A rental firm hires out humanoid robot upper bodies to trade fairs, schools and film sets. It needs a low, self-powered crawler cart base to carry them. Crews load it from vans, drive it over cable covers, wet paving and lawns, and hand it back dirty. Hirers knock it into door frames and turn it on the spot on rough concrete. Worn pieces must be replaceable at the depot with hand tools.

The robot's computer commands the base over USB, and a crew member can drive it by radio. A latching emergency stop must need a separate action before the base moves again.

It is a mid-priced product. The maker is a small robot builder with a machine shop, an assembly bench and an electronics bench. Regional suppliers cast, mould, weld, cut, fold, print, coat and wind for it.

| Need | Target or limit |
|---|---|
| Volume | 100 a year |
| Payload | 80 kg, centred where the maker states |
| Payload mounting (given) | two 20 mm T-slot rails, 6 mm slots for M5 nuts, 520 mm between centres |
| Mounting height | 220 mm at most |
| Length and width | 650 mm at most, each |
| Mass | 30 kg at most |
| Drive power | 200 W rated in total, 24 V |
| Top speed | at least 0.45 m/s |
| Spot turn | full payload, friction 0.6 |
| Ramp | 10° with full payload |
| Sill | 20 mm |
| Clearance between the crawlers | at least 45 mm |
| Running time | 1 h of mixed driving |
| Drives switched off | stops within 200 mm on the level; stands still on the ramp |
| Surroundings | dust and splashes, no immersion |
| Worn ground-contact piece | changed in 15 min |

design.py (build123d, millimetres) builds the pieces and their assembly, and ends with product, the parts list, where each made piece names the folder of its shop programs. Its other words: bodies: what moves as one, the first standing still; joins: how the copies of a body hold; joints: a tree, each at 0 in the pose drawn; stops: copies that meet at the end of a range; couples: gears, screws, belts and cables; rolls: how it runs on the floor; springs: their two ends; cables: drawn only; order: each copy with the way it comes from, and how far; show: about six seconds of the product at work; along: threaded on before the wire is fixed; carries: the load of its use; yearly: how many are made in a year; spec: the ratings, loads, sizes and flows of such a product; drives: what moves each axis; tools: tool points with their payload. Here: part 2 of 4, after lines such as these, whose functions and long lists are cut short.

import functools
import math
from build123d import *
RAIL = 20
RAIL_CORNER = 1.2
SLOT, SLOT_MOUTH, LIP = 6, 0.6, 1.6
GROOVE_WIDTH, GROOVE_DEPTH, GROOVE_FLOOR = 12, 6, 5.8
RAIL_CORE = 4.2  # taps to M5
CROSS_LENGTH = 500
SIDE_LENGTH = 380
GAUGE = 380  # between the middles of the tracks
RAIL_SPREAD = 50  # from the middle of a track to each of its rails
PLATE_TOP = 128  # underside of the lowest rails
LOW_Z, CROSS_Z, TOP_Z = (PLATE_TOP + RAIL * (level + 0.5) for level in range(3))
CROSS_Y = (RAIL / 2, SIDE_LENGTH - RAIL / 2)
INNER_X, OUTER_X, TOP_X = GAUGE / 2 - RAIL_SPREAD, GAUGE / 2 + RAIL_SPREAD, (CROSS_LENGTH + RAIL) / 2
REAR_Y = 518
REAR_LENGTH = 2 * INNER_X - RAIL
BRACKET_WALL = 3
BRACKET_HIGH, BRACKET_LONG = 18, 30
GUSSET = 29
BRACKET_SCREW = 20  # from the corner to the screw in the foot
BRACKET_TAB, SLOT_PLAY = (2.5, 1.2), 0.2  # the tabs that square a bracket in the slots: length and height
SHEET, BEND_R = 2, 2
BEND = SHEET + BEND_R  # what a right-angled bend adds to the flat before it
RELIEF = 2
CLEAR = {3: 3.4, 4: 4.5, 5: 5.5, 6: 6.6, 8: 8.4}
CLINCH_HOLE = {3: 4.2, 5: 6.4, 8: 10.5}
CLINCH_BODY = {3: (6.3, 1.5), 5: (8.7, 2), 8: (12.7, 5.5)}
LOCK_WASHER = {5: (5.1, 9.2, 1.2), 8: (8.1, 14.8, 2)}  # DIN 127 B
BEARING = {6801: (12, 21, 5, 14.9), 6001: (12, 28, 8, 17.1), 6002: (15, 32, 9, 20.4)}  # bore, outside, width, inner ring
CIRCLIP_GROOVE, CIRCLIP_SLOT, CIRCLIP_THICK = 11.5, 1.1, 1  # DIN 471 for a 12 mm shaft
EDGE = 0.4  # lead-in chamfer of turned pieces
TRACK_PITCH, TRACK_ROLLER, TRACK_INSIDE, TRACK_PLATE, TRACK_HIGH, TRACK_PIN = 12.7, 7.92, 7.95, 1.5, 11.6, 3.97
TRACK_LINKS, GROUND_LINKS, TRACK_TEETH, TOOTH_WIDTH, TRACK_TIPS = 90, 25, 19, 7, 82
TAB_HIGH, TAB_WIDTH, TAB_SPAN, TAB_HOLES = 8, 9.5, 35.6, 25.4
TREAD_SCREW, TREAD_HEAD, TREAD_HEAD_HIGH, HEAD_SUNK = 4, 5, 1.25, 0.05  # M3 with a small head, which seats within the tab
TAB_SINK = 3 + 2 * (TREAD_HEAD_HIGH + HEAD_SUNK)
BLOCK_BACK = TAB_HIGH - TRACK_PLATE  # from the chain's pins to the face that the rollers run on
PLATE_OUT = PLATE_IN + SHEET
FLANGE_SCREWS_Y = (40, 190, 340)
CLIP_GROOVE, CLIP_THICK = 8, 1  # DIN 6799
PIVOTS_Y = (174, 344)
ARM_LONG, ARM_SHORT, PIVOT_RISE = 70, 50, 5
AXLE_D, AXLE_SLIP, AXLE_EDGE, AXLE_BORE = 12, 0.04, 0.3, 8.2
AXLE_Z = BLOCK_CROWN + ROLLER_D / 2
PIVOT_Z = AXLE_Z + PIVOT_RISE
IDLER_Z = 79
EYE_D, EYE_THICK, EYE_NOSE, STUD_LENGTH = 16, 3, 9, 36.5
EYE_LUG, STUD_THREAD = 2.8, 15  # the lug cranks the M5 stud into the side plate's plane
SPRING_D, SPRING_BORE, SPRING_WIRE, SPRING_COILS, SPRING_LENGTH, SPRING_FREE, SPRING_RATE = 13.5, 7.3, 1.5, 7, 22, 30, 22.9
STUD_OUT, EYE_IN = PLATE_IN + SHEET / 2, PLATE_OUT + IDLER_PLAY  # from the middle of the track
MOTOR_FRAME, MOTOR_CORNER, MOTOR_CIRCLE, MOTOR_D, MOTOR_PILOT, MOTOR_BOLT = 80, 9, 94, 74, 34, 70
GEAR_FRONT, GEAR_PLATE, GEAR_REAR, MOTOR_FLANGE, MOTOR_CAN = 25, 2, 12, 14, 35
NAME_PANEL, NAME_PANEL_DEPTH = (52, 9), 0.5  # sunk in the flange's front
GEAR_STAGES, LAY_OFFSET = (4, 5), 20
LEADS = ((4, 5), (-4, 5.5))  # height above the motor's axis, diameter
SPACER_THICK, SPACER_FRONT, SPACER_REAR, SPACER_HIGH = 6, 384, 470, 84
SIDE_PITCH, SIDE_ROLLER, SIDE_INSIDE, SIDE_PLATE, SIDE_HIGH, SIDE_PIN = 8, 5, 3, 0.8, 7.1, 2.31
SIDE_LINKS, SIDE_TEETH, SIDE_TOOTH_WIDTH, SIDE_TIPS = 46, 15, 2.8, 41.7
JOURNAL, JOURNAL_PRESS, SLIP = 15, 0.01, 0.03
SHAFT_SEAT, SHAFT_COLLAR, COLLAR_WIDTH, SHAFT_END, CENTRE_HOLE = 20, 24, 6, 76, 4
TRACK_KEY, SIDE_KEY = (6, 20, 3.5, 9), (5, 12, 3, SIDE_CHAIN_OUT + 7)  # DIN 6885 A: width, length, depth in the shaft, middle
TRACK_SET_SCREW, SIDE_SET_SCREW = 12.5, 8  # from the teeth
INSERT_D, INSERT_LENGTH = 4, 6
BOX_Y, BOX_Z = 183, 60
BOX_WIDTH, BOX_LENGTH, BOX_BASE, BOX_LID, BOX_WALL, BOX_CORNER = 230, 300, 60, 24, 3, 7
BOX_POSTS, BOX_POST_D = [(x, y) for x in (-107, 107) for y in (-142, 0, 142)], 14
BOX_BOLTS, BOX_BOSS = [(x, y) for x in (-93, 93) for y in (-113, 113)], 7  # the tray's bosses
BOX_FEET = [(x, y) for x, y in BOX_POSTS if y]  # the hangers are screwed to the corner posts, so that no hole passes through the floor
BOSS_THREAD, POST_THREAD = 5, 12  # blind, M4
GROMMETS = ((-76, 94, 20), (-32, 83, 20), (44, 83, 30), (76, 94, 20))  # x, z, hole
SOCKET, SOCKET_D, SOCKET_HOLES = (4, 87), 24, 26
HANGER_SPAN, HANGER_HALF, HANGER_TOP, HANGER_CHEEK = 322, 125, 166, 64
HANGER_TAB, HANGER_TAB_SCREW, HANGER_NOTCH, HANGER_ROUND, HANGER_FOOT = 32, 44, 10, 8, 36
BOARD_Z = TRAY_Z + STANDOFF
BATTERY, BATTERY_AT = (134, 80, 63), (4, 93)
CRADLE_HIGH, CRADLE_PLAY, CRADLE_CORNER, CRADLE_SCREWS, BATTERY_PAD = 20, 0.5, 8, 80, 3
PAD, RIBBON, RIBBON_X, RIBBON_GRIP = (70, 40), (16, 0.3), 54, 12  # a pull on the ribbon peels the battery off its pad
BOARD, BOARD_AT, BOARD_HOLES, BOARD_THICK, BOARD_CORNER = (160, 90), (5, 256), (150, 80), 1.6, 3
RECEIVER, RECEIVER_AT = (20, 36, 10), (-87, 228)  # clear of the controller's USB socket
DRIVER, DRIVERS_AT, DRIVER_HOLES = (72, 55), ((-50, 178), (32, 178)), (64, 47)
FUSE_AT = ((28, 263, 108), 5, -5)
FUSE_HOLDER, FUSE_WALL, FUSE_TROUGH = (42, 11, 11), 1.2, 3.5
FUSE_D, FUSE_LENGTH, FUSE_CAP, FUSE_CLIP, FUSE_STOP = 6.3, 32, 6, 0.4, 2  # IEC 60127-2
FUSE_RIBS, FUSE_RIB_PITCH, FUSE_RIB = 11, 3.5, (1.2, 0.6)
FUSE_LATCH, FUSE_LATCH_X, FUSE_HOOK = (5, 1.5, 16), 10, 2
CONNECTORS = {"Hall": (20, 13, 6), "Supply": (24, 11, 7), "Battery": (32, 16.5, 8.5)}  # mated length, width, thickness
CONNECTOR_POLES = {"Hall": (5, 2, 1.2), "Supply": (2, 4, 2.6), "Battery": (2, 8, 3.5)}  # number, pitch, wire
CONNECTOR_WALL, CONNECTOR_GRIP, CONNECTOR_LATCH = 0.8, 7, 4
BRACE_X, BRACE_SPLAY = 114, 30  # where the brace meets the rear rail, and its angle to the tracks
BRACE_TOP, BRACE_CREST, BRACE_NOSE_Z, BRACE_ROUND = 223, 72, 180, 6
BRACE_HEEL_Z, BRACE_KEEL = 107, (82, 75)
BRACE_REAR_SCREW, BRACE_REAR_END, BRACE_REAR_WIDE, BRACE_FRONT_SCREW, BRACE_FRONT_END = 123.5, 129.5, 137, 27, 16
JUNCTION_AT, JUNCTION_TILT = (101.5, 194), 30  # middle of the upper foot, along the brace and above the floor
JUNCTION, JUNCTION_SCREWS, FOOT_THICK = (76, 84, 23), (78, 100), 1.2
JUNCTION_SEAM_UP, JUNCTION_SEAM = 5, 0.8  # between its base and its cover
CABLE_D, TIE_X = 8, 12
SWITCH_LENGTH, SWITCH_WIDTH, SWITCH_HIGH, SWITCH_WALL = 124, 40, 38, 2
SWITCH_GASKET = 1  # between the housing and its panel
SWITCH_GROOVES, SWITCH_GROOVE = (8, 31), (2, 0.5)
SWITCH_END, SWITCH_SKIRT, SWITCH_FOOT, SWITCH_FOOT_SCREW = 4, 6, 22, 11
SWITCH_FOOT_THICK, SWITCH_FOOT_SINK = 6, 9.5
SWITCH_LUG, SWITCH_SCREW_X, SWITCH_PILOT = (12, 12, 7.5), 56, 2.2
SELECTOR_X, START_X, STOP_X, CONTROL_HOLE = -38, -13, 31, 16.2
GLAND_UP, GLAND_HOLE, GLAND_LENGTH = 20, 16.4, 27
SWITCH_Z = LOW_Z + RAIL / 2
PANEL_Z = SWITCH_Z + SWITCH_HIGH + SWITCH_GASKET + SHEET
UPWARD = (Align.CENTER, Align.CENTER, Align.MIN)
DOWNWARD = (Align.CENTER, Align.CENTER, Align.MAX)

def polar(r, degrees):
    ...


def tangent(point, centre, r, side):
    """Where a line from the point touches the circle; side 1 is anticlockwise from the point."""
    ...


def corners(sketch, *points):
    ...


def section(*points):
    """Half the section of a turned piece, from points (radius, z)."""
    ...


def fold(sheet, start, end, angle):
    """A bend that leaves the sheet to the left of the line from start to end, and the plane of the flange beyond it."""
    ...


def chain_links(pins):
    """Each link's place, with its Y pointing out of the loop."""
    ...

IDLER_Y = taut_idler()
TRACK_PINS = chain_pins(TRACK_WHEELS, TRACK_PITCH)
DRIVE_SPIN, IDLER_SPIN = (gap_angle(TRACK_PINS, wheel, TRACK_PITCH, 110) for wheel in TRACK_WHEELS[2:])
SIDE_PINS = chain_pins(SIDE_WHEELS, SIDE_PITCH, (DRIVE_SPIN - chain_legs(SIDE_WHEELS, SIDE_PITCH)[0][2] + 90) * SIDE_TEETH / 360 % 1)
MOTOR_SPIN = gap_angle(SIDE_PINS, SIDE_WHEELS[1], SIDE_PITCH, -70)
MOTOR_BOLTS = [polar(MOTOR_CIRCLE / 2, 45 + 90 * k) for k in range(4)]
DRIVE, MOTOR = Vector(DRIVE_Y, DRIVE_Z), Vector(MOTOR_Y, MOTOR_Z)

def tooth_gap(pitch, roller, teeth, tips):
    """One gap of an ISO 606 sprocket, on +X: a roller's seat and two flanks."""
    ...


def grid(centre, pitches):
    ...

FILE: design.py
def make_battery_cradle():
    """Four folded sides locate the battery; hook-and-loop pads hold it down."""
    half_x, half_y = (size / 2 + CRADLE_PLAY - BEND_R for size in BATTERY[:2])
    rim = [Vector(half_x, half_y), Vector(half_x, -half_y), Vector(-half_x, -half_y), Vector(-half_x, half_y)]
    with BuildPart() as cradle:
        with BuildSketch():
            Rectangle(2 * half_x, 2 * half_y)
            with GridLocations(CRADLE_SCREWS, 0, 2, 1):
                Circle(CLEAR[3] / 2, mode=Mode.SUBTRACT)
        extrude(amount=SHEET)
        for start, end in zip(rim, rim[1:] + rim[:1]):
            inset = (end - start).normalized() * CRADLE_CORNER
            bend, side = fold(Plane.XY, start + inset, end - inset, 90)
            add(bend)
            with BuildSketch(side) as wall:
                Rectangle((end - start).length - 2 * CRADLE_CORNER, CRADLE_HIGH - BEND, align=Align.MIN)
                fillet(wall.vertices().group_by(Axis.Y)[-1], 3)
            extrude(amount=SHEET)
    return cradle.part


def make_control_board():
    with BuildPart() as board:
        with BuildSketch():
            RectangleRounded(*BOARD, BOARD_CORNER)
            with GridLocations(*BOARD_HOLES, 2, 2):
                Circle(3.2 / 2, mode=Mode.SUBTRACT)
        extrude(amount=BOARD_THICK)
    return board.part


# ================================================================ Braces
BRACE_TURN = 90 - BRACE_SPLAY
BRACE_SETBACK = BEND * math.tan(math.radians(BRACE_TURN / 2))  # from a bend's outer corner to its flats
BRACE_LENGTH = (REAR_Y - RAIL / 2 - SIDE_LENGTH - SHEET * math.sin(math.radians(BRACE_SPLAY))) / math.cos(math.radians(BRACE_SPLAY))
BRACE_FRONT_X = BRACE_X - BRACE_LENGTH * math.sin(math.radians(BRACE_SPLAY)) + SHEET * math.cos(math.radians(BRACE_SPLAY))
ON_BRACE = Location((*JUNCTION_AT, SHEET), (0, 0, -JUNCTION_TILT)) * Pos(0, -JUNCTION_SCREWS[1] / 2)  # the junction box's middle


def make_brace_right():
    """X runs from the rear rail toward the middle one, Y is the height, and the junction box sits on +Z."""
    start, end, low, high = BRACE_SETBACK, BRACE_LENGTH - BRACE_SETBACK, LOW_Z - RAIL / 2, CROSS_Z + RAIL / 2
    crest, nose, heel = (BRACE_CREST, BRACE_TOP), (end - RELIEF, BRACE_NOSE_Z), (start + RELIEF, BRACE_HEEL_Z)
    step, narrow, wide = LOW_Z + RAIL / 2 + 1 - low, BRACE_REAR_END - BRACE_X - start, BRACE_REAR_WIDE - BRACE_X - start
    with BuildPart() as brace:
        with BuildSketch() as web:
            Polygon((start, low), (heel[0], low), heel, (BRACE_KEEL[0] - 20, BRACE_KEEL[1]), (BRACE_KEEL[0] + 20, BRACE_KEEL[1]), (nose[0], high - RAIL), (end, high - RAIL),
                    (end, high), (nose[0], high), nose, crest, (start, BRACE_TOP), align=None)
            fillet(corners(web, crest, nose, heel, (BRACE_KEEL[0] - 20, BRACE_KEEL[1]), (BRACE_KEEL[0] + 20, BRACE_KEEL[1])), BRACE_ROUND)
            with Locations(*[(ON_BRACE * Pos(x, y)).position - (0, 0, SHEET) for x, y in grid((0, 0), JUNCTION_SCREWS)]):
                Circle(CLEAR[4] / 2, mode=Mode.SUBTRACT)
        extrude(amount=SHEET)
        bend, leg = fold(Plane.XY, (start, low), (start, BRACE_TOP), BRACE_TURN)  # on the rear rail
        add(bend)
        with BuildSketch(leg) as rear:
            Polygon((0, 0), (BRACE_TOP - low, 0), (BRACE_TOP - low, wide), (step + wide, wide), (step, narrow), (0, narrow), align=None)
            fillet(corners(rear, (BRACE_TOP - low, wide), (0, narrow)), 3)
            with Locations((RAIL / 2, BRACE_REAR_SCREW - BRACE_X - start)):
                Circle(CLEAR[5] / 2, mode=Mode.SUBTRACT)
        extrude(amount=SHEET)
        bend, leg = fold(Plane.XY, (end, high), (end, high - RAIL), -BRACE_TURN)  # on the middle rail
        add(bend)
        with BuildSketch(leg) as front:
            Rectangle(RAIL, BRACE_FRONT_X - BRACE_SETBACK - BRACE_FRONT_END, align=Align.MIN)
            fillet(front.vertices().group_by(Axis.Y)[-1], 3)
            with Locations((RAIL / 2, BRACE_FRONT_X - BRACE_SETBACK - BRACE_FRONT_SCREW)):
                Circle(CLEAR[5] / 2, mode=Mode.SUBTRACT)
        extrude(amount=SHEET)
    return brace.part


def make_brace_left():
    with BuildPart() as brace:
        add(mirror(make_brace_right(), Plane.XY, mode=Mode.PRIVATE))
    return brace.part


# ================================================================ Switch box
def switch_outline():
    """The extruded channel's corners, anticlockwise, with Y up from its underside."""
    out, (wide, deep) = SWITCH_WIDTH / 2, SWITCH_GROOVE
    grooves = [point for z in SWITCH_GROOVES for point in ((out, z - wide / 2), (out - deep, z - wide / 2 + deep), (out - deep, z + wide / 2 - deep), (out, z + wide / 2))]
    half = [(out, 0), *grooves, (out, SWITCH_HIGH), (out - SWITCH_WALL, SWITCH_HIGH), (out - SWITCH_WALL, SWITCH_WALL)]
    return half + [(-x, y) for x, y in reversed(half)]


def make_switch_housing():
    with BuildPart() as housing:
        with BuildSketch():
            Polygon(*switch_outline(), align=None)
        extrude(amount=SWITCH_LENGTH / 2, both=True)
    return housing.part


def make_switch_panel():
    with BuildPart() as panel:
        with BuildSketch():
            RectangleRounded(SWITCH_LENGTH, SWITCH_WIDTH, 0.5)
            with Locations((SELECTOR_X, 0), (START_X, 0), (STOP_X, 0)):
                Circle(CONTROL_HOLE / 2, mode=Mode.SUBTRACT)
            with GridLocations(2 * SWITCH_SCREW_X, 0, 2, 1):
                Circle(CLEAR[3] / 2, mode=Mode.SUBTRACT)
        extrude(amount=SHEET)
    return panel.part


def make_switch_gasket():
    """It lies on the housing's edges and the ends' lugs, clear of the controls' nuts."""
    with BuildPart() as gasket:
        with BuildSketch():
            RectangleRounded(SWITCH_LENGTH, SWITCH_WIDTH, 0.5)
            Rectangle(SWITCH_LENGTH - 2 * SWITCH_LUG[0], SWITCH_WIDTH - 3 * SWITCH_WALL, mode=Mode.SUBTRACT)
            with GridLocations(2 * SWITCH_SCREW_X, 0, 2, 1):
                Circle(CLEAR[3] / 2, mode=Mode.SUBTRACT)
        extrude(amount=SWITCH_GASKET)
    return gasket.part


def make_switch_end():
    """X = 0 closes the housing, Z = 0 stands on the rail."""
    inside, lug_long, lug_wide, lug_high = SWITCH_WIDTH - 2 * SWITCH_WALL - 0.4, *SWITCH_LUG
    with BuildPart() as end:
        with BuildSketch(Plane.YZ):
            with Locations((0, -SWITCH_SKIRT)):
                RectangleRounded(SWITCH_WIDTH + 1, SWITCH_SKIRT + SWITCH_HIGH + SWITCH_GASKET + SHEET, 1.5, align=(Align.CENTER, Align.MIN))
            Rectangle(RAIL + 0.4, SWITCH_SKIRT, align=(Align.CENTER, Align.MAX), mode=Mode.SUBTRACT)  # astride the rail
        extrude(amount=SWITCH_END)
        with BuildSketch():  # foot
            with Locations((SWITCH_END + SWITCH_FOOT / 2 - 1, 0)):
                RectangleRounded(SWITCH_FOOT + 2, RAIL, 1)
        extrude(amount=SWITCH_FOOT_THICK)
        with Locations((SWITCH_END + SWITCH_FOOT_SCREW, 0, SWITCH_FOOT_THICK)):
            CounterBoreHole(CLEAR[5] / 2, SWITCH_FOOT_SINK / 2, SWITCH_FOOT_THICK - BRACKET_WALL)
        with Locations((0, 0, SWITCH_WALL + 0.2)):  # tongue that holds the housing down
            Box(SWITCH_END, inside, SWITCH_WALL, align=(Align.MAX, Align.CENTER, Align.MIN))
        with Locations((0, 0, SWITCH_HIGH)):  # lug for the panel's screw
            Box(lug_long, lug_wide, lug_high, align=(Align.MAX, Align.CENTER, Align.MAX))
            with Locations((SWITCH_SCREW_X - SWITCH_LENGTH / 2, 0)):
                Cylinder(SWITCH_PILOT / 2, lug_high, align=DOWNWARD, mode=Mode.SUBTRACT)
    return end.part


def make_gland_end():
    blank = make_switch_end()
    with BuildPart() as end:
        add(blank)
        with BuildSketch(Plane.YZ):
            with Locations((0, GLAND_UP)):
                Circle(GLAND_HOLE / 2)
        extrude(amount=SWITCH_END, mode=Mode.SUBTRACT)
    return end.part


# ================================================================ Bought: fasteners and bearings
CAP_HEAD = {3: (5.5, 2.5), 4: (7, 3), 5: (8.5, 4), 6: (10, 5), 8: (13, 6)}  # ISO 4762: head, key
NUT = {3: (5.5, 2.4, 4), 4: (7, 3.2, 5), 5: (8, 3.6, 5), 8: (13, 6.8, 9.2)}  # DIN 985 for M5: across flats, hexagon, overall


@functools.cache
def make_cap_screw(d, length):
    head, key = CAP_HEAD[d]
    with BuildPart() as screw:
        revolve(section((0, -length), (0.4 * d, -length), (d / 2, 0.1 * d - length), (d / 2, 0), (head / 2, 0), (head / 2, 0.9 * d), (head / 2 - 0.1 * d, d), (0, d)), Axis.Z)
        with BuildSketch(Plane.XY.offset(d)):
            RegularPolygon(key / 2, 6, major_radius=False)
        extrude(amount=-0.55 * d, mode=Mode.SUBTRACT)
    return screw.part


def make_button_screw(d, length):
    """ISO 7380"""
    with BuildPart() as screw:
        with BuildSketch(Plane.XZ):
            with BuildLine():
                Polyline((0.38 * d, 0.55 * d), (0, 0.55 * d), (0, -length), (0.4 * d, -length), (d / 2, 0.1 * d - length), (d / 2, 0), (0.95 * d, 0), (0.95 * d, 0.08 * d))
                RadiusArc((0.38 * d, 0.55 * d), (0.95 * d, 0.08 * d), 1.3 * d)
            make_face()
        revolve(axis=Axis.Z)
        with BuildSketch(Plane.XY.offset(0.55 * d)):
            RegularPolygon(0.3 * d, 6, major_radius=False)
        extrude(amount=-0.4 * d, mode=Mode.SUBTRACT)
    return screw.part


def make_set_screw(d, length):
    with BuildPart() as screw:
        Cylinder(d / 2, length, align=DOWNWARD)
        chamfer(screw.edges().sort_by(Axis.Z)[0], 0.12 * d)
        with BuildSketch():
            RegularPolygon(d / 4, 6, major_radius=False)
        extrude(amount=-0.4 * length, mode=Mode.SUBTRACT)
    return screw.part


def make_pan_screw(d, length):
    with BuildPart() as screw:
        Cylinder(0.94 * d, 0.8 * d, align=UPWARD)
        fillet(screw.edges().sort_by(Axis.Z)[-1], 0.4 * d)
        Cylinder(d / 2, length, align=DOWNWARD)
        with Locations(*[Location((0, 0, 0.8 * d), (0, 0, turn)) for turn in (0, 90)]):
            Box(d, 0.22 * d, d, mode=Mode.SUBTRACT)
    return screw.part


def make_tread_screw():
    """Z = 0 is the top of its head."""
    with BuildPart() as screw:
        revolve(section((0, 0), (TREAD_HEAD / 2, 0), (TREAD_HEAD / 2, (TREAD_HEAD - 3) / 2 - TREAD_HEAD_HIGH), (3 / 2, -TREAD_HEAD_HIGH),
                        (3 / 2, -TREAD_SCREW), (0, -TREAD_SCREW)), Axis.Z)
        with BuildSketch():  # the socket's lobes are left out
            RegularPolygon(1, 6, major_radius=False)
        extrude(amount=-1, mode=Mode.SUBTRACT)
    return screw.part


def make_lock_nut(d):
    flats, hexagon, high = NUT[d]
    with BuildPart() as nut:
        with BuildSketch():
            RegularPolygon(flats / 2, 6, major_radius=False)
        extrude(amount=high)
        bevel = 0.06 * flats
        revolve(section((d / 2, 0), (flats / 2, 0), (0.6 * flats, bevel), (0.6 * flats, hexagon - bevel), (0.47 * flats, hexagon), (0.4 * flats, high), (d / 2, high)),
                Axis.Z, mode=Mode.INTERSECT)
    return nut.part


def make_ring(bore, outside, high):
    with BuildPart() as ring:
        Cylinder(outside / 2, high, align=UPWARD)
        Cylinder(bore / 2, high, align=UPWARD, mode=Mode.SUBTRACT)
    return ring.part


def make_lock_washer(d):
    with BuildPart() as washer:
        add(make_ring(*LOCK_WASHER[d]))
        Box(2 * d, 0.1 * d, d, align=(Align.MIN, Align.CENTER, Align.CENTER), mode=Mode.SUBTRACT)
    return washer.part


def make_inner_ring(size):
    bore, _, width, ring = BEARING[size]
    return make_ring(bore, ring, width)


def make_outer_ring(size):
    _, outside, width, ring = BEARING[size]
    return make_ring(ring + 0.4, outside, width)


def make_clinch_nut(d):
    outside, high = CLINCH_BODY[d]
    with BuildPart() as nut:
        Cylinder(outside / 2, high, align=UPWARD)
        Cylinder(CLINCH_HOLE[d] / 2, 0.9, align=DOWNWARD)
        Cylinder(d / 2, 3 * high, mode=Mode.SUBTRACT)
    return nut.part


def make_insert():
    with BuildPart() as insert:
        Cylinder(INSERT_D / 2, INSERT_LENGTH, align=DOWNWARD)
        Cylinder(3 / 2, INSERT_LENGTH, align=DOWNWARD, mode=Mode.SUBTRACT)
    return insert.part


def make_clip():
    with BuildPart() as clip:
        with BuildSketch():
            Circle(CLIP_GROOVE)
            Circle(CLIP_GROOVE / 2, mode=Mode.SUBTRACT)
            Polygon((0, -3.3), (3, -3.3), (9, -5), (9, 5), (3, 3.3), (0, 3.3), align=None, mode=Mode.SUBTRACT)
        extrude(amount=CLIP_THICK)
    return clip.part


def make_circlip():
    inner, back, lug, gap = CIRCLIP_GROOVE / 2, 1.8, 3.3, 3.3
    with BuildPart() as ring:
        with BuildSketch():
            with Locations((0, 0.2 * back)):  # off centre: the ring thins toward its lugs
                Circle(inner + 0.8 * back)
            Rectangle(gap + 2 * lug, inner + lug, align=(Align.CENTER, Align.MAX))
            Circle(inner + lug, mode=Mode.INTERSECT)
            Circle(inner, mode=Mode.SUBTRACT)
            Rectangle(gap, inner + lug, align=(Align.CENTER, Align.MAX), mode=Mode.SUBTRACT)
            with Locations(*[polar(inner + lug / 2, turn) for turn in (-63, -117)]):  # for the pliers
                Circle(lug / 4, mode=Mode.SUBTRACT)
        extrude(amount=CIRCLIP_THICK)
    return ring.part


def make_key(width, length):
    with BuildPart() as key:
        with BuildSketch():
            SlotOverall(length, width)
        extrude(amount=width)
        chamfer(key.faces().sort_by(Axis.Z)[0].edges() + key.faces().sort_by(Axis.Z)[-1].edges(), 0.3)
    return key.part


def make_slot_nut():
    """Its shoulders bear under the lips at Z = 0; the slot runs along X."""
    with BuildPart() as nut:
        with BuildSketch(Plane.YZ):
            Polygon((-5, 0), (-5, -2.1), (-4, -3.1), (4, -3.1), (5, -2.1), (5, 0), (2.9, 0), (2.9, 1.3), (-2.9, 1.3), (-2.9, 0), align=None)
        extrude(amount=6, both=True)
        Cylinder(5 / 2, 10, mode=Mode.SUBTRACT)
        with Locations((4.3, 0, LIP - GROOVE_DEPTH)):  # a sprung ball bears on the groove's floor, and keeps the nut where it is put
            Sphere(1.5, align=UPWARD)
    return nut.part


# ================================================================ Bought: frame fittings
def bracket(side):
    """A die-cast angle with a web on each side, and two tabs in each rail's slot. Its foot lies along X, its back along Z."""
    long, high, (tab_long, tab_high) = side.bounding_box().size.X, side.bounding_box().size.Y, BRACKET_TAB
    with BuildPart() as angle:
        extrude(Plane.XZ * side, RAIL / 2, both=True)
        with Locations((BRACKET_WALL, 0, BRACKET_WALL)):
            Box(long, RAIL - 3.6, high, align=(Align.MIN, Align.CENTER, Align.MIN), mode=Mode.SUBTRACT)
        with Locations((BRACKET_SCREW, 0, 0), Location((0, 0, RAIL / 2), (0, 90, 0))):
            Cylinder(CLEAR[5] / 2, 2 * BRACKET_WALL + 1, mode=Mode.SUBTRACT)
        with Locations((2 * BRACKET_WALL, 0, 0), (long - tab_long, 0, 0)):
            Box(tab_long, SLOT - SLOT_PLAY, tab_high, align=(Align.MIN, Align.CENTER, Align.MAX))
        with Locations((0, 0, RAIL / 2)):
            with GridLocations(0, RAIL - tab_long, 1, 2):
                Box(tab_high, tab_long, SLOT - SLOT_PLAY, align=(Align.MAX, Align.CENTER, Align.CENTER))
    return angle.part


def make_gusset():
    with BuildSketch() as side:
        Polygon((0, 0), (GUSSET, 0), (GUSSET, BRACKET_WALL), (BRACKET_WALL, GUSSET), (0, GUSSET), align=None)
    with BuildPart() as gusset:
        add(bracket(side.sketch))
        with Locations((0, 0, GUSSET - 2)):  # cored back, with two ribs
            with GridLocations(0, RAIL / 3 - 1, 1, 3):
                Box(3, RAIL / 3 - 2, GUSSET - RAIL + 2, align=DOWNWARD, mode=Mode.SUBTRACT)
    return gusset.part


def make_corner_bracket():
    with BuildSketch() as side:
        with BuildLine():
            Polyline((BRACKET_WALL, BRACKET_HIGH), (0, BRACKET_HIGH), (0, 0), (BRACKET_LONG, 0), (BRACKET_LONG, BRACKET_WALL))
            RadiusArc((BRACKET_WALL, BRACKET_HIGH), (BRACKET_LONG, BRACKET_WALL), 32)
        make_face()
    return bracket(side.sketch)


def make_end_cap(thick):
    with BuildPart() as cap:
        with BuildSketch():
            RectangleRounded(RAIL, RAIL, RAIL_CORNER)
        extrude(amount=thick)
        chamfer(cap.faces().sort_by(Axis.Z)[-1].edges(), 0.2 * thick)
        Cylinder((RAIL_CORE + 0.08) / 2, 6, align=DOWNWARD)
        with GridLocations(RAIL - 2 * LIP, 0, 2, 1):  # ribs in two slots keep it square
            Box(2, SLOT - 0.1, 3, align=DOWNWARD)
    return cap.part


def make_cable_tie():
    """Drawn tight round a rail and the cable under it."""
    half, core = RAIL / 2, (0, -(RAIL + CABLE_D) / 2)
    ends = tangent((half, -half), core, CABLE_D / 2, -1), tangent((-half, -half), core, CABLE_D / 2, 1)
    with BuildSketch() as bundle:
        with BuildLine():
            Polyline(ends[0], (half, -half), (half, half), (-half, half), (-half, -half), ends[1])
            ThreePointArc(ends[1], (0, -half - CABLE_D), ends[0])
        make_face()
    with BuildPart() as tie:
        with BuildSketch():
            add(bundle.sketch)
            offset(amount=1)
            with Locations((half, half + 2)):
                Rectangle(5, 4)
            add(bundle.sketch, mode=Mode.SUBTRACT)
        extrude(amount=1.8, both=True)
    return tie.part


# ================================================================ Bought: chains, sprockets and tensioners
def roller_chain(pins, pitch, roller, inside, plate, high, pin, tabs=False):
    inner_half = inside / 2 + plate
    outer_half = inner_half + 0.1 + plate
    with BuildPart() as inner:
        with BuildSketch():
            SlotCenterToCenter(pitch, high)
        extrude(amount=inner_half, both=True)
        Box(3 * pitch, 2 * high, inside, mode=Mode.SUBTRACT)
        with GridLocations(pitch, 0, 2, 1):
            Cylinder(roller / 2, inside)
            Cylinder(pin / 2 + 0.08, 2 * outer_half, mode=Mode.SUBTRACT)
    with BuildPart() as outer:
        with BuildSketch():
            SlotCenterToCenter(pitch, 0.88 * high)
            if tabs:
                Rectangle(TAB_WIDTH, TAB_HIGH, align=(Align.CENTER, Align.MIN))
        extrude(amount=outer_half, both=True)
        if tabs:
            with Locations(Plane((0, BLOCK_BACK, 0), (0, 0, 1), (0, 1, 0))):
                Box(TAB_SPAN, TAB_WIDTH, plate, align=UPWARD)
                with GridLocations(TAB_HOLES, 0, 2, 1):
                    Cone(TAB_SINK / 2, CLEAR[3] / 2, (TAB_SINK - CLEAR[3]) / 2, align=UPWARD, mode=Mode.SUBTRACT)
                    Cylinder(CLEAR[3] / 2, plate, align=UPWARD, mode=Mode.SUBTRACT)
        Box(3 * pitch, 2 * high, 2 * (outer_half - plate), mode=Mode.SUBTRACT)
        with GridLocations(pitch, 0, 2, 1):
            Cylinder(pin / 2, 2 * outer_half + 2)
    links = (outer.part.solid(), inner.part.solid())
    return Part(Compound([links[k % 2].moved(at) for k, at in enumerate(chain_links(pins))]).wrapped)


def make_track_chain():
    return roller_chain(TRACK_PINS, TRACK_PITCH, TRACK_ROLLER, TRACK_INSIDE, TRACK_PLATE, TRACK_HIGH, TRACK_PIN, tabs=True)


def make_side_chain():
    return roller_chain(SIDE_PINS, SIDE_PITCH, SIDE_ROLLER, SIDE_INSIDE, SIDE_PLATE, SIDE_HIGH, SIDE_PIN)


def sprocket(pitch, roller, teeth, tips, width, hub, length, bore, key, screw, screw_at):
    gap, root = tooth_gap(pitch, roller, teeth, tips), tips / 2 - 0.4 * pitch
    with BuildPart() as wheel:
        revolve(section((bore / 2, -width / 2), (root, -width / 2), (tips / 2, -0.3 * width), (tips / 2, 0.3 * width), (root, width / 2), (hub / 2, width / 2),
                        (hub / 2, length - width / 2), (bore / 2, length - width / 2)), Axis.Z)
        with BuildSketch():
            with PolarLocations(0, teeth):
                add(gap)
        extrude(amount=width / 2, both=True, mode=Mode.SUBTRACT)
        Box(bore / 2 - key[2] + key[0] + 0.3, key[0], 3 * length, align=(Align.MIN, Align.CENTER, Align.CENTER), mode=Mode.SUBTRACT)
        with Locations(Location((0, 0, screw_at), (0, 90, 0))):
            Cylinder(screw / 2, hub, align=UPWARD, mode=Mode.SUBTRACT)
    return wheel.part


def make_track_sprocket():
    return sprocket(TRACK_PITCH, TRACK_ROLLER, TRACK_TEETH, TRACK_TIPS, TOOTH_WIDTH, 40, 25, SHAFT_SEAT, TRACK_KEY, 6, TRACK_SET_SCREW)


def make_side_sprocket():
    return sprocket(SIDE_PITCH, SIDE_ROLLER, SIDE_TEETH, SIDE_TIPS, SIDE_TOOTH_WIDTH, 30, 16, JOURNAL, SIDE_KEY, 4, SIDE_SET_SCREW)


def make_tension_eye():
    """A chain tug: a flat eye on the axle, and a lug that carries the stud, which points along -X."""
    crank = STUD_OUT - EYE_IN
    with BuildPart() as eye:
        with BuildSketch():
            Circle(EYE_D / 2)
            Rectangle(EYE_NOSE, EYE_D / 2, align=(Align.MAX, Align.CENTER))
            Circle(AXLE_BORE / 2, mode=Mode.SUBTRACT)
        extrude(amount=EYE_THICK)
        with Locations((-EYE_NOSE, 0, crank)):
            Box(EYE_LUG, 5, 5, align=(Align.MIN, Align.CENTER, Align.CENTER))
            Cylinder(5 / 2, STUD_LENGTH, rotation=(0, -90, 0), align=UPWARD)
        chamfer(eye.edges().sort_by(Axis.X)[0], EDGE)
    return eye.part


def make_die_spring():
    """Flat wire with round edges, and closed and ground ends, as fitted."""
    mean, lead = (SPRING_D + SPRING_BORE) / 4, (SPRING_LENGTH - SPRING_WIRE) / SPRING_COILS
    with BuildPart() as spring:
        with BuildSketch(Plane.XZ):
            with Locations((mean, SPRING_WIRE / 2)):
                SlotOverall((SPRING_D - SPRING_BORE) / 2 - 0.1, SPRING_WIRE - 0.1)
        sweep(path=Edge.make_helix(lead, SPRING_COILS * lead, mean, (0, 0, SPRING_WIRE / 2)), is_frenet=True)
        with Locations((0, 0, 0), (0, 0, SPRING_LENGTH - SPRING_WIRE / 3)):
            add(make_ring(SPRING_BORE, SPRING_D, SPRING_WIRE / 3))
    return spring.part


# ================================================================ Bought: gearmotor. Z = 0 is its mounting face, and the shaft points along Z.
PLATE_Z = -GEAR_FRONT
REAR_Z = PLATE_Z - GEAR_PLATE
FLANGE_Z = REAR_Z - GEAR_REAR
CAN_Z = FLANGE_Z - MOTOR_FLANGE
LEAD_Z = CAN_Z - 20
OUTPUT_FROM = PLATE_OUT - SPACER_THICK  # from the middle of the track to the mounting face
GEAR_ROOM, STATOR = 75, (66, 40, 30)
STATOR_Z = CAN_Z + 6


def motor_block(top, length, holes=CLEAR[6]):
    with BuildPart() as block:
        with BuildSketch(Plane.XY.offset(top)):
            RectangleRounded(MOTOR_FRAME, MOTOR_FRAME, MOTOR_CORNER)
            with Locations(*MOTOR_BOLTS):
                Circle(holes / 2, mode=Mode.SUBTRACT)
        extrude(amount=-length)
    return block.part


def stack(*steps):
    """A solid of revolution from steps (diameter, from, to)."""
    with BuildPart() as turned:
        for d, start, end in steps:
            with Locations((0, 0, start)):
                Cylinder(d / 2, end - start, align=UPWARD)
    return turned.part


def pitch_d(stage, pinion):  # the gears are drawn as their pitch cylinders, a little apart
    return 2 * LAY_OFFSET * (1 if pinion else GEAR_STAGES[stage]) / (1 + GEAR_STAGES[stage]) - 0.1


def make_gear_case():
    with BuildPart() as case:
        add(motor_block(0, GEAR_FRONT))
        Cylinder(MOTOR_PILOT / 2, 2.5, align=UPWARD)
        add(stack((GEAR_ROOM, PLATE_Z, -12), (JOURNAL + 0.05, -12, 3)), mode=Mode.SUBTRACT)
        with Locations((LAY_OFFSET, 0)):
            add(stack((5.06, -12, -6)), mode=Mode.SUBTRACT)
    return case.part


def make_gear_plate():
    with BuildPart() as plate:
        add(motor_block(PLATE_Z, GEAR_PLATE))
        add(stack((8.06, REAR_Z, PLATE_Z)), mode=Mode.SUBTRACT)
        with Locations((LAY_OFFSET, 0)):
            add(stack((7.5, REAR_Z, PLATE_Z)), mode=Mode.SUBTRACT)
    return plate.part


def make_gear_ring():
    with BuildPart() as case:
        add(motor_block(REAR_Z, GEAR_REAR))
        add(stack((GEAR_ROOM, FLANGE_Z, REAR_Z)), mode=Mode.SUBTRACT)
    return case.part


def make_motor_housing():
    back = CAN_Z - MOTOR_CAN
    with BuildPart() as housing:
        add(motor_block(FLANGE_Z, MOTOR_FLANGE, holes=6))
        add(stack((MOTOR_D, back, CAN_Z)))
        fillet(housing.faces().sort_by(Axis.Z)[0].edges(), 2.5)
        add(stack((8.06, back + 1.5, back + 4), (STATOR[0], back + 4, STATOR_Z), (10.06, STATOR_Z, FLANGE_Z)), mode=Mode.SUBTRACT)
        with BuildSketch(Plane.YZ.offset(-MOTOR_FRAME / 2)):
            with Locations((0, FLANGE_Z - MOTOR_FLANGE / 2)):
                RectangleRounded(*NAME_PANEL, 1)
        extrude(amount=NAME_PANEL_DEPTH, mode=Mode.SUBTRACT)
        with Locations((LAY_OFFSET, 0)):
            add(stack((5.06, FLANGE_Z - 5, FLANGE_Z)), mode=Mode.SUBTRACT)
        for height, d in LEADS:
            with Locations(Location((MOTOR_D / 2, height, LEAD_Z), (0, 90, 0))):
                Cylinder(d / 2 + 0.3, 12, mode=Mode.SUBTRACT)
        with BuildSketch(Plane.XY.offset(CAN_Z)):  # screws that hold the gearhead on
            with Locations(*[polar(43, turn) for turn in (32, 148, 212, 328)]):
                Circle(2.7)
                RegularPolygon(1.4, 6, mode=Mode.SUBTRACT)
        extrude(amount=-2.5)
    return housing.part


def make_stator():
    outside, bore, length = STATOR
    with BuildPart() as stator:
        with BuildSketch(Plane.XY.offset(STATOR_Z - 1)):
            Circle(outside / 2)
            Circle(bore / 2, mode=Mode.SUBTRACT)
            with PolarLocations(bore / 2, 12):
                Rectangle(18, 2, mode=Mode.SUBTRACT)
        extrude(amount=1 - length)
    return stator.part


def make_hall_board():
    with BuildPart() as board:
        with Locations((0, 0, CAN_Z - MOTOR_CAN + 4)):
            add(make_ring(20, STATOR[0] - 1, 1.6))
            with PolarLocations(16, 3, angular_range=72):
                Box(3, 4, 6, align=UPWARD)
    return board.part


def make_rotor():
    back = CAN_Z - MOTOR_CAN
    return stack((8, back + 1.6, back + 4.1), (10, back + 4.1, FLANGE_Z), (STATOR[1] - 1, STATOR_Z - STATOR[2], STATOR_Z - 0.1), (pitch_d(0, True), FLANGE_Z, REAR_Z - 1))


def make_layshaft():
    return stack((5, FLANGE_Z - 4.9, -6.1), (pitch_d(0, False), FLANGE_Z + 2, REAR_Z - 1), (pitch_d(1, True), REAR_Z - 1, -12.1))


def make_output_shaft():
    width, length, depth, middle = SIDE_KEY
    with BuildPart() as shaft:
        add(stack((8, REAR_Z, PLATE_Z + 0.1), (12, PLATE_Z + 0.1, PLATE_Z + 2), (pitch_d(1, False), PLATE_Z + 2, -12.1), (JOURNAL - SLIP, -12.1, SHAFT_END - OUTPUT_FROM)))
        chamfer(shaft.edges().sort_by(Axis.Z)[-1], EDGE)
        with BuildSketch(Plane.YZ.offset(JOURNAL / 2 - depth)):
            with Locations((0, middle - OUTPUT_FROM)):
                SlotOverall(length, width, rotation=90)
        extrude(amount=depth, mode=Mode.SUBTRACT)
    return shaft.part


# ================================================================ Bought: boxes and electrics
REAR_WALL = Plane((0, BOX_LENGTH / 2, -BOX_Z), (1, 0, 0), (0, -1, 0))  # in the box: X across, Y the height above the floor
GASKET, GASKET_GROOVE = (1.2, 2.4), (1.8, 2)  # width and height; the lid squeezes it flush


def box_room(beyond=0):
    """The plan of the room inside the walls and the six posts for the lid's screws, grown by so much."""
    with BuildSketch() as room:
        RectangleRounded(BOX_WIDTH - 2 * (BOX_WALL - beyond), BOX_LENGTH - 2 * (BOX_WALL - beyond), BOX_CORNER - BOX_WALL + beyond)
        with Locations(*BOX_POSTS):
            Circle(BOX_POST_D / 2 - beyond, mode=Mode.SUBTRACT)
        for x, y in BOX_POSTS:  # each post runs back into the wall
            with Locations((x + math.copysign(BOX_POST_D / 2, x), y)):
                Rectangle(BOX_POST_D, BOX_POST_D - 2 * beyond, mode=Mode.SUBTRACT)
            if y:
                with Locations((x + math.copysign(beyond, x), y + math.copysign(BOX_POST_D / 2, y))):
                    Rectangle(BOX_POST_D, BOX_POST_D, mode=Mode.SUBTRACT)
    return room.sketch


def box_shell(high):
    """Open at the top."""
    with BuildPart() as shell:
        with BuildSketch():
            RectangleRounded(BOX_WIDTH, BOX_LENGTH, BOX_CORNER)
        extrude(amount=high)
        fillet(shell.faces().sort_by(Axis.Z)[0].edges(), 2)
        extrude(Pos(0, 0, BOX_WALL) * box_room(), amount=high, mode=Mode.SUBTRACT)
    return shell.part


def rim_band(wide, high):
    """A band along the base's rim that passes inside the lid's screws, standing on the floor of its groove."""
    floor = Pos(0, 0, BOX_BASE - GASKET_GROOVE[1])
    with BuildPart() as band:
        extrude(floor * box_room((BOX_WALL + wide) / 2), amount=high)
        extrude(floor * box_room((BOX_WALL - wide) / 2), amount=high, mode=Mode.SUBTRACT)
    return band.part


def make_box_gasket():
    return rim_band(*GASKET)


def make_box_base():
    with BuildPart() as base:
        add(box_shell(BOX_BASE))
        add(rim_band(*GASKET_GROOVE), mode=Mode.SUBTRACT)
        with Locations(*[(x, y, BOX_BASE) for x, y in BOX_POSTS]):
            Cylinder(4 / 2, POST_THREAD, align=DOWNWARD, mode=Mode.SUBTRACT)
        with Locations(*BOX_FEET):
            Cylinder(4 / 2, POST_THREAD, align=UPWARD, mode=Mode.SUBTRACT)
        with Locations(*[(x, y, BOX_BOSS) for x, y in BOX_BOLTS]):
            Cylinder(6, BOX_BOSS, align=DOWNWARD)
            Cylinder(4 / 2, BOSS_THREAD, align=DOWNWARD, mode=Mode.SUBTRACT)
        with BuildSketch(REAR_WALL):
            for x, z, d in (*GROMMETS, (*SOCKET, SOCKET_D)):
                with Locations((x, z)):
                    Circle(d / 2)
            with Locations(*grid(SOCKET, (SOCKET_HOLES, SOCKET_HOLES))):
                Circle(CLEAR[3] / 2)
        extrude(amount=BOX_WALL, mode=Mode.SUBTRACT)
    return base.part


LID_FLOOR = 4  # under the heads of the lid's screws


def make_box_lid():
    """Drawn upside down."""
    with BuildPart() as lid:
        add(box_shell(BOX_LID))
        with Locations(*BOX_POSTS):
            Cylinder(4.5, BOX_LID - LID_FLOOR, align=UPWARD, mode=Mode.SUBTRACT)
            Cylinder(CLEAR[4] / 2, BOX_LID, align=UPWARD, mode=Mode.SUBTRACT)
    return lid.part

def make_grommet(hole, bore):
    """Z = 0 is the wall's outer face; the skin lies inside the box, stretched round its cable."""
    r, skin = hole / 2, BOX_WALL + 2
    with BuildPart() as grommet:
        revolve(section((bore / 2, skin + 2), (r / 2 + 1, skin + 2), (r + 0.2, skin), (r + 1, BOX_WALL), (r, BOX_WALL), (r, 0), (r + 2.5, 0), (r + 1.5, -2),
                        (r - 2, -2), (r - 2, skin - 1), (r / 2 + 1, skin + 0.5), (bore / 2, skin + 0.5)), Axis.Z)
    return grommet.part


SOCKET_SEAL, SOCKET_FLANGE = (1, 0.8), 2  # the seal's thickness, free and squeezed
SOCKET_FACE = SOCKET_SEAL[1] + SOCKET_FLANGE


def socket_plate(start, thick, hole):
    with BuildPart() as plate:
        with BuildSketch(Plane.XY.offset(-start)):
            RectangleRounded(SOCKET_HOLES + 8, SOCKET_HOLES + 8, 4)
            Circle(SOCKET_D / 2 - 0.2, mode=Mode.SUBTRACT)
            with GridLocations(SOCKET_HOLES, SOCKET_HOLES, 2, 2):
                Circle(hole / 2, mode=Mode.SUBTRACT)
        extrude(amount=-thick)
    return plate.part


def make_socket_seal():
    return socket_plate(0, SOCKET_SEAL[0], 2.7)  # it grips the M3 screws


def make_charge_socket():
    """Z = 0 is the wall's outer face, and the solder cups point into the box."""
    with BuildPart() as socket:
        add(socket_plate(SOCKET_SEAL[1], SOCKET_FLANGE, CLEAR[3]))
        add(stack((SOCKET_D - 0.4, -14, BOX_WALL + 3)))
        add(stack((SOCKET_D - 5, -14, -3), (SOCKET_D - 3, BOX_WALL + 2, BOX_WALL + 3)), mode=Mode.SUBTRACT)
        with GridLocations(0, 8, 1, 2):
            add(stack((3, -11, BOX_WALL + 10)))
    return socket.part


def make_battery_cells():
    with BuildPart() as cells:
        with Locations((0, 0, 0.5)):
            Box(*(size - 1 for size in BATTERY), align=UPWARD)
        fillet(cells.edges(), 3)
    return cells.part


def make_battery_wrap():
    with BuildPart() as wrap:
        Box(*BATTERY, align=UPWARD)
        fillet(wrap.edges(), 3.5)
        add(make_battery_cells(), mode=Mode.SUBTRACT)
        with Locations((0, 0, BATTERY[2] / 2)):  # shrink sleeve, open at both ends
            Box(BATTERY[0] + 1, BATTERY[1] - 28, BATTERY[2] - 28, mode=Mode.SUBTRACT)
    return wrap.part


def make_battery_pad():
    with BuildPart() as pad:
        Box(*PAD, BATTERY_PAD, align=UPWARD)
    return pad.part


def make_battery_ribbon():
    """Its tail is stuck to the cradle's floor. It passes under the battery and up its front, where it stands off as a grip."""
    wide, thick = RIBBON
    front, top = -BATTERY[1] / 2 - CRADLE_PLAY, BATTERY[2] - RIBBON_GRIP
    knee = [(front, 0), (front + thick, thick)]
    with BuildPart() as ribbon:
        with BuildSketch(Plane.YZ) as way:
            Polygon((PAD[1] / 2, 0), (PAD[1] / 2, thick), knee[1], (front + thick, top), (front - RIBBON_GRIP, top), (front - RIBBON_GRIP, top - thick),
                    (front, top - thick), knee[0], align=None)
            for corner, r in zip(knee, (2 * BEND_R, 2 * BEND_R - thick)):
                fillet(corners(way, corner), r)
        extrude(amount=wide / 2, both=True)
    return ribbon.part


DRIVER_PLUGS = {"supply": (-21, 20, 10), "signals": (-4, 20, 18), "Hall": (16, 20, 14), "motor": (26, 0, 14)}  # x, y, length
PLUG_HIGH = 14


def make_driver():
    with BuildPart() as driver:
        with BuildSketch():
            RectangleRounded(*DRIVER, 2)
            with GridLocations(*DRIVER_HOLES, 2, 2):
                Circle(3.2 / 2, mode=Mode.SUBTRACT)
        extrude(amount=BOARD_THICK)
        with Locations((-8, -8, BOARD_THICK)):  # heat sink over the bridge
            Box(38, 26, 4, align=UPWARD)
            with GridLocations(6, 0, 7, 1):
                Box(2, 26, 18, align=UPWARD)
        with Locations((19, -18, BOARD_THICK)):
            Cylinder(5, 20, align=UPWARD)
    return driver.part


def make_driver_plug(length):
    with BuildPart() as plug:
        Box(length, 8, PLUG_HIGH, align=UPWARD)
        with Locations((0, 4.5, PLUG_HIGH / 2)):  # latch, which also keys it
            Box(4, 1, PLUG_HIGH / 2, align=UPWARD)
    return plug.part


def make_receiver():
    with BuildPart() as receiver:
        Box(*RECEIVER, align=UPWARD)
        fillet(receiver.edges().filter_by(Axis.Z), 2)
        with Locations((0, RECEIVER[1] / 2 - 5, RECEIVER[2])):  # its plug
            Box(11, 3, 8, align=UPWARD)
    return receiver.part


def fuse_shell():
    """The holder's case, before it is parted into trough and cover. The fuse lies along X."""
    with BuildPart() as shell:
        Box(*FUSE_HOLDER)
        fillet(shell.edges().filter_by(Axis.X), FUSE_WALL)
        Box(*(size - 2 * FUSE_WALL for size in FUSE_HOLDER), mode=Mode.SUBTRACT)
        Cylinder(CLEAR[3] / 2, FUSE_HOLDER[0], rotation=(0, 90, 0), mode=Mode.SUBTRACT)
    return shell.part


FUSE_SEAM = Plane.XY.offset(FUSE_TROUGH - FUSE_HOLDER[2] / 2)


def make_fuse_holder():
    with BuildPart() as trough:
        add(fuse_shell())
        split(bisect_by=FUSE_SEAM, keep=Keep.BOTTOM)
    return trough.part


def make_fuse_cover():
    """It is hinged to the trough along its ribbed side; the hinge is left out"""
    long, wide, high = FUSE_HOLDER
    with BuildPart() as cover:
        add(fuse_shell())
        split(bisect_by=FUSE_SEAM, keep=Keep.TOP)
        Box(long, CLEAR[3], high, align=DOWNWARD, mode=Mode.SUBTRACT)  # it opens past the leads
        with Locations(FUSE_SEAM * Pos(0, -(wide + FUSE_RIB[1]) / 2)), GridLocations(FUSE_RIB_PITCH, 0, FUSE_RIBS, 1):
            Box(*FUSE_RIB, high - FUSE_TROUGH - FUSE_WALL, align=UPWARD)
    return cover.part


def make_fuse_latch():
    """It stands on the trough's side, hooks over the cover, and rises above it as a grip."""
    (wide, thick, high), shut = FUSE_LATCH, FUSE_HOLDER[2] - FUSE_WALL
    with BuildPart() as latch:
        with BuildSketch(Plane.YZ):
            Polygon((0, 0), (thick, 0), (thick, high), (0, high), (0, shut + 2 * FUSE_HOOK), (-FUSE_HOOK, shut), (0, shut), align=None)
        extrude(amount=wide / 2, both=True)
    return latch.part


def make_fuse_clip():
    """It grips one cap of the fuse. The lead is crimped to the stop at its +X end."""
    floor, outside = FUSE_HOLDER[2] / 2 - FUSE_WALL, FUSE_D / 2 + FUSE_CLIP
    with BuildPart() as clip:
        with BuildSketch(Plane.YZ.offset(-FUSE_CAP)):
            Circle(outside)
            Rectangle(outside, floor, align=(Align.CENTER, Align.MAX))
        extrude(amount=FUSE_CAP + FUSE_STOP)
        with BuildSketch(Plane.YZ):
            Circle(FUSE_D / 2)
            Rectangle(FUSE_D - 2 * FUSE_CLIP, outside, align=(Align.CENTER, Align.MIN))
        extrude(amount=-FUSE_CAP, mode=Mode.SUBTRACT)
    return clip.part


def make_fuse():
    with BuildPart() as fuse:  # glass and caps are one piece
        Cylinder(FUSE_D / 2 - 0.25, FUSE_LENGTH, rotation=(0, 90, 0))
        with GridLocations(FUSE_LENGTH - FUSE_CAP, 0, 2, 1):
            Cylinder(FUSE_D / 2, FUSE_CAP, rotation=(0, 90, 0))
    return fuse.part


def make_connector(kind):
    """Its socket lies toward -X. The mated pair is one piece, and each contact is the end of its wire"""
    (long, wide, thick), (poles, pitch, wire) = CONNECTORS[kind], CONNECTOR_POLES[kind]
    mouth, top, wall = long / 2 - CONNECTOR_GRIP, thick / 2, CONNECTOR_WALL
    with BuildPart() as pair:
        for start, end, less in ((-long / 2, mouth, 0), (mouth, mouth + wall, wall), (mouth + wall, long / 2, 0)):  # socket, seam, plug
            with BuildSketch(Plane.YZ.offset(start)):
                RectangleRounded(wide - 2 * less, thick - 2 * less, wire - less)
                with GridLocations(pitch, 0, poles, 1):
                    Circle(wire / 2, mode=Mode.SUBTRACT)
            extrude(amount=end - start)
        with BuildSketch(Plane.XZ):  # the plug's latch, and the ramp on the socket that it has dropped behind
            Polygon((mouth + 2 * wall, top), (mouth + CONNECTOR_LATCH, top), (mouth + 3 * wall, top + 2 * wall), (-2 * wall, top + 2 * wall), (-2 * wall, top),
                    (3 * wall, top), (0, top + wall), (mouth + 2 * wall, top + wall), align=None)
        extrude(amount=CONNECTOR_LATCH / 2, both=True)
    return pair.part


JUNCTION_PORTS = ((-1, 24), (-1, 8), (1, -24))  # rear or front wall, and the height on it
EAR_X, TERMINAL_STRIP = 27, 12


def leads(side):
    """A motor's two leads, the upper first: height above its axis, and diameter."""
    return sorted(((side * height, d) for height, d in LEADS), reverse=True)


def junction_box(side):
    """Only the entries that take a cable are pierced, and they close round it."""
    wide, long, thick = JUNCTION
    with BuildPart() as box:
        with BuildSketch(Plane.XY.offset(FOOT_THICK)):
            RectangleRounded(wide, long, 8)
        extrude(amount=thick)
        fillet(box.faces().sort_by(Axis.Z)[-1].edges(), 4)
        with BuildSketch(Plane.XY.offset(FOOT_THICK + JUNCTION_SEAM_UP)):
            RectangleRounded(wide, long, 8)
            RectangleRounded(wide - 2 * JUNCTION_SEAM, long - 2 * JUNCTION_SEAM, 8 - JUNCTION_SEAM, mode=Mode.SUBTRACT)
        extrude(amount=JUNCTION_SEAM, mode=Mode.SUBTRACT)
        with Locations((0, 0, FOOT_THICK + 2.5)):
            Box(wide - 10, long - 10, thick - 5, align=UPWARD, mode=Mode.SUBTRACT)
            Box(TERMINAL_STRIP, long - 20, 13, align=UPWARD)  # terminal strip
        for (wall, y), d in zip(JUNCTION_PORTS, (*(d for _, d in leads(side)), CABLE_D)):
            with Locations(Location((wall * wide / 2, -side * y, FOOT_THICK + thick / 2), (0, 90, 0))):
                Cylinder(d / 2, 12, mode=Mode.SUBTRACT)
        with BuildSketch(Plane.XY.offset(FOOT_THICK)):  # ears
            with GridLocations(2 * EAR_X, long + 2, 2, 2):
                RectangleRounded(12, 12, 3)
        extrude(amount=2.5)
        with GridLocations(2 * EAR_X, long + 7, 2, 2):
            Cylinder(1.5, 10, mode=Mode.SUBTRACT)
    return box.part


def make_junction_box_right():
    return junction_box(-1)


def make_junction_box_left():
    return junction_box(1)


def make_junction_foot():
    """Y = 0 is the line of its screws; the case lies toward -Y."""
    rivet_y = (JUNCTION[1] + 7 - JUNCTION_SCREWS[1]) / 2
    with BuildPart() as foot:
        with BuildSketch():
            SlotCenterToCenter(JUNCTION_SCREWS[0], 11)
            Rectangle(2 * EAR_X + 12, 16, align=(Align.CENTER, Align.MAX))
        extrude(amount=FOOT_THICK)
        with BuildSketch():  # raised slot for a strap
            SlotCenterToCenter(26, 11)
        extrude(amount=2.5 * FOOT_THICK)
        with BuildSketch():
            SlotCenterToCenter(24, 5)
            with GridLocations(JUNCTION_SCREWS[0], 0, 2, 1):
                Circle(CLEAR[4] / 2)
        extrude(amount=5, mode=Mode.SUBTRACT)
        with Locations((-EAR_X, rivet_y), (EAR_X, rivet_y)):
            add(stack((3, 0, FOOT_THICK + 2.5), (5.5, FOOT_THICK + 2.5, FOOT_THICK + 4)))
    return foot.part


# Panel controls: Z = 0 is the panel's face.
BEZEL, PUSH = (24, 18, 8), 3
COLLAR = 0.6  # the stop's yellow disc


def contact_barrel(deep):
    with BuildPart() as barrel:
        add(stack((16, -10, 0), (15.6, -deep, -10)))
        with Locations((0, 0, -deep)):
            with GridLocations(8, 7, 2, 2):
                Box(2.8, 0.5, 5, align=DOWNWARD)
    return barrel.part


def make_start_body():
    with BuildPart() as body:
        Box(*BEZEL, align=UPWARD)
        with Locations((0, 0, 2)):
            Box(BEZEL[0] - 4, BEZEL[1] - 2, BEZEL[2], align=UPWARD, mode=Mode.SUBTRACT)
        add(contact_barrel(20))
    return body.part


def make_start_lens():
    with BuildPart() as lens:
        with Locations((0, 0, 2 + PUSH)):
            Box(BEZEL[0] - 4.2, BEZEL[1] - 2.2, BEZEL[2] - PUSH, align=UPWARD)
        fillet(lens.faces().sort_by(Axis.Z)[-1].edges(), 0.8)
    return lens.part


def make_selector_body():
    with BuildPart() as body:
        Box(*BEZEL, align=UPWARD)
        add(stack((10.1, 2, BEZEL[2])), mode=Mode.SUBTRACT)
        add(contact_barrel(20))
    return body.part


def make_selector_knob():
    with BuildPart() as knob:
        add(stack((10, 2, BEZEL[2]), (16, BEZEL[2] + 0.1, BEZEL[2] + 3), (10, BEZEL[2], BEZEL[2] + 1)))
        with BuildSketch(Plane.XY.offset(BEZEL[2] + 3)):
            SlotOverall(16, 6)
        extrude(amount=8)
        fillet(knob.faces().sort_by(Axis.Z)[-1].edges(), 1)
    return knob.part


def make_stop_body():
    with BuildPart() as body:
        add(stack((23, 0, 10)))
        add(contact_barrel(24))
    return body.part


def make_stop_head():
    with BuildPart() as head:
        add(stack((27, 5, 12), (30, 12, 20)))
        fillet(head.faces().sort_by(Axis.Z)[-1].edges(), 5)
        add(stack((23.2, 5, 10 + PUSH)), mode=Mode.SUBTRACT)
    return head.part


def make_gland():
    with BuildPart() as gland:
        with BuildSketch():
            RegularPolygon(10, 6, major_radius=False, rotation=30)
        extrude(amount=4)
        with BuildSketch(Plane.XY.offset(9)):
            RegularPolygon(10, 6, major_radius=False, rotation=30)
        extrude(amount=10)
        add(stack((16, -9, 9), (19.5, 19, GLAND_LENGTH)))
        fillet(gland.faces().sort_by(Axis.Z)[-1].edges(), 4.5)
        add(stack((CABLE_D + 0.1, -9, GLAND_LENGTH)), mode=Mode.SUBTRACT)
    return gland.part


def make_gland_nut():
    with BuildPart() as nut:
        with BuildSketch():
            RegularPolygon(10, 6, major_radius=False, rotation=30)
            Circle(16 / 2, mode=Mode.SUBTRACT)
        extrude(amount=4)
    return nut.part


# ================================================================ Where each copy stands
SIDES = (-1, 1)  # right, left
X, Y, Z = Vector(1, 0, 0), Vector(0, 1, 0), Vector(0, 0, 1)
TRACK_X = {side: side * GAUGE / 2 for side in SIDES}
AXLES_Y = (PIVOTS_Y[0] - ARM_LONG, PIVOTS_Y[0] + ARM_SHORT, PIVOTS_Y[1] - ARM_SHORT, PIVOTS_Y[1] + ARM_LONG)
AXLES = [(y, AXLE_Z) for y in AXLES_Y]
PIVOTS = [(y, PIVOT_Z) for y in PIVOTS_Y]
IDLER = (IDLER_Y, IDLER_Z)
INNER, OUTER, BOTH = (-1,), (1,), (-1, 1)
MOTOR_PLATE_OUT = PLATE_OUT + SHEET
EYE_OUT = EYE_IN + EYE_THICK


def at(origin, z=Z, x=X):
    return Plane(Vector(origin), x, z).location


def in_wiring(middle, heading, dip):
    return Pos(middle) * Rot(0, 0, heading) * Rot(0, dip, 0)


def on_tracks(points, out, faces=OUTER, facing=1, spin=0, sides=SIDES):
    """Places on the crawlers, at points (y, z), so far out from each track's middle, with Z facing away from it (1) or toward it (-1)."""
    return [at((TRACK_X[side] + side * face * out, *tuple(point)[:2]), X * (side * face * facing), (0, *tuple(polar(1, spin))[:2]))
            for side in sides for point in points for face in faces]


def flat_at(x):
    """For pieces that are drawn in the cart's Y and Z."""
    return at((x, 0, 0), X, Y)


def on_stud(y):
    return [at((TRACK_X[side] + side * face * STUD_OUT, y, IDLER_Z), -Y) for side in SIDES for face in BOTH]


def over_key(shaft, key, set_screw, bore, length):
    """A set screw that bears on the shaft's key."""
    return shaft * Location((bore / 2 - key[2] + key[0] + length, 0, set_screw), (0, 90, 0))


BLOCKS = [flat_at(TRACK_X[side]) * link * at((0, BLOCK_BACK, 0), Y, Z) for side in SIDES for link in chain_links(TRACK_PINS)[::2]]
HUBS = on_tracks([IDLER], 0, spin=IDLER_SPIN)
SHAFTS = on_tracks([DRIVE], 0, spin=DRIVE_SPIN)
OUTPUTS = on_tracks([MOTOR], 0, spin=MOTOR_SPIN)
SIDE_SHAFTS = [shaft for pair in zip(SHAFTS, OUTPUTS) for shaft in pair]
GEARMOTORS = on_tracks([MOTOR], OUTPUT_FROM)
BRACES = {side: at((side * BRACE_X, REAR_Y - RAIL / 2, 0), (-math.cos(math.radians(BRACE_SPLAY)), side * math.sin(math.radians(BRACE_SPLAY)), 0),
                   (-side * math.sin(math.radians(BRACE_SPLAY)), -math.cos(math.radians(BRACE_SPLAY)), 0)) for side in SIDES}
JUNCTIONS = {-1: BRACES[-1] * ON_BRACE, 1: BRACES[1] * Pos(0, 0, -2 * SHEET) * ON_BRACE * Rot(180, 0, 0)}
JUNCTION_BOLTS = [box * Pos(x, y) for box in JUNCTIONS.values() for x, y in grid((0, 0), JUNCTION_SCREWS)]
BOX = at((0, BOX_Y, BOX_Z))
DRIVERS = [at((*centre, BOARD_Z), Z, X * side) for side, centre in zip(SIDES, DRIVERS_AT)]
FUSE = in_wiring(*FUSE_AT)
WALL = BOX * REAR_WALL.location
SOCKET_BOLTS = [WALL * Pos(x, z) for x, z in grid(SOCKET, (SOCKET_HOLES, SOCKET_HOLES))]
HANGER_SCREWS_Y = [BOX_Y + end * (HANGER_SPAN / 2 - BEND - HANGER_TAB_SCREW) for end in (-1, 1)]
SELECTOR, START, STOP = at((SELECTOR_X, REAR_Y, PANEL_Z)), at((START_X, REAR_Y, PANEL_Z)), at((STOP_X, REAR_Y, PANEL_Z + COLLAR))
GLAND_Z = SWITCH_Z + GLAND_UP
CORNERS = [(side, end) for end in (0, 1) for side in SIDES]  # end 0 is the front
RAILS = {(side, face): f"{'Side' if face > 0 else 'Inner'} rail-{k + 1}" for k, side in enumerate(SIDES) for face in BOTH}

# Every slot nut: its job, its rail, the point on the rail's face, the face's normal and the way that the slot runs.
SLOT_FIXINGS = [
    *[("flange", RAILS[side, face], (TRACK_X[side] + side * face * RAIL_SPREAD, y, PLATE_TOP), -Z, Y) for side, face in RAILS for y in FLANGE_SCREWS_Y],
    *[("hanger", RAILS[side, -1], (side * INNER_X, y, LOW_Z + RAIL / 2), Z, Y) for side in SIDES for y in HANGER_SCREWS_Y],
    *[("brace rear", "Rear rail-1", (side * BRACE_REAR_SCREW, REAR_Y - RAIL / 2, LOW_Z), -Y, X) for side in SIDES],
    *[("brace front", "Cross rail-2", (side * BRACE_FRONT_SCREW, SIDE_LENGTH, CROSS_Z), Y, X) for side in SIDES],
    *[("bracket foot", RAILS[side, face], (TRACK_X[side] + side * face * RAIL_SPREAD, CROSS_Y[end] + (1 - 2 * end) * (RAIL / 2 + BRACKET_SCREW), LOW_Z + RAIL / 2), Z, Y)
      for side, end in CORNERS for face in BOTH],
    *[("bracket back", f"Cross rail-{end + 1}", (TRACK_X[side] + side * face * RAIL_SPREAD, CROSS_Y[end] + (1 - 2 * end) * RAIL / 2, CROSS_Z), Y * (1 - 2 * end), X)
      for side, end in CORNERS for face in BOTH],
    *[("gusset foot", f"Cross rail-{end + 1}", (side * (CROSS_LENGTH / 2 - BRACKET_SCREW), CROSS_Y[end], CROSS_Z + RAIL / 2), Z, X) for side, end in CORNERS],
    *[("gusset back", f"Side rail-{3 + (side > 0)}", (side * CROSS_LENGTH / 2, CROSS_Y[end], TOP_Z), X * -side, Y) for side, end in CORNERS],
    *[("switch box", "Rear rail-1", (side * (SWITCH_LENGTH / 2 + SWITCH_END + SWITCH_FOOT_SCREW), REAR_Y, SWITCH_Z), Z, X) for side in SIDES],
]
ON_SHEET = ("flange", "hanger", "brace rear", "brace front")  # these come first, and have a washer

AT = {
    "Inner rail": [at((side * INNER_X, 0, LOW_Z), Y) for side in SIDES],
    "Side rail": [at((side * x, 0, z), Y) for x, z in ((OUTER_X, LOW_Z), (TOP_X, TOP_Z)) for side in SIDES],
    "Cross rail": [at((-CROSS_LENGTH / 2, y, CROSS_Z), X, Y) for y in CROSS_Y],
    "Rear rail": [at((-REAR_LENGTH / 2, REAR_Y, LOW_Z), X, Y)],
    "Rail screw": [at((side * (INNER_X - RAIL / 2 + LIP), REAR_Y, LOW_Z), X * side, Y) for side in SIDES],
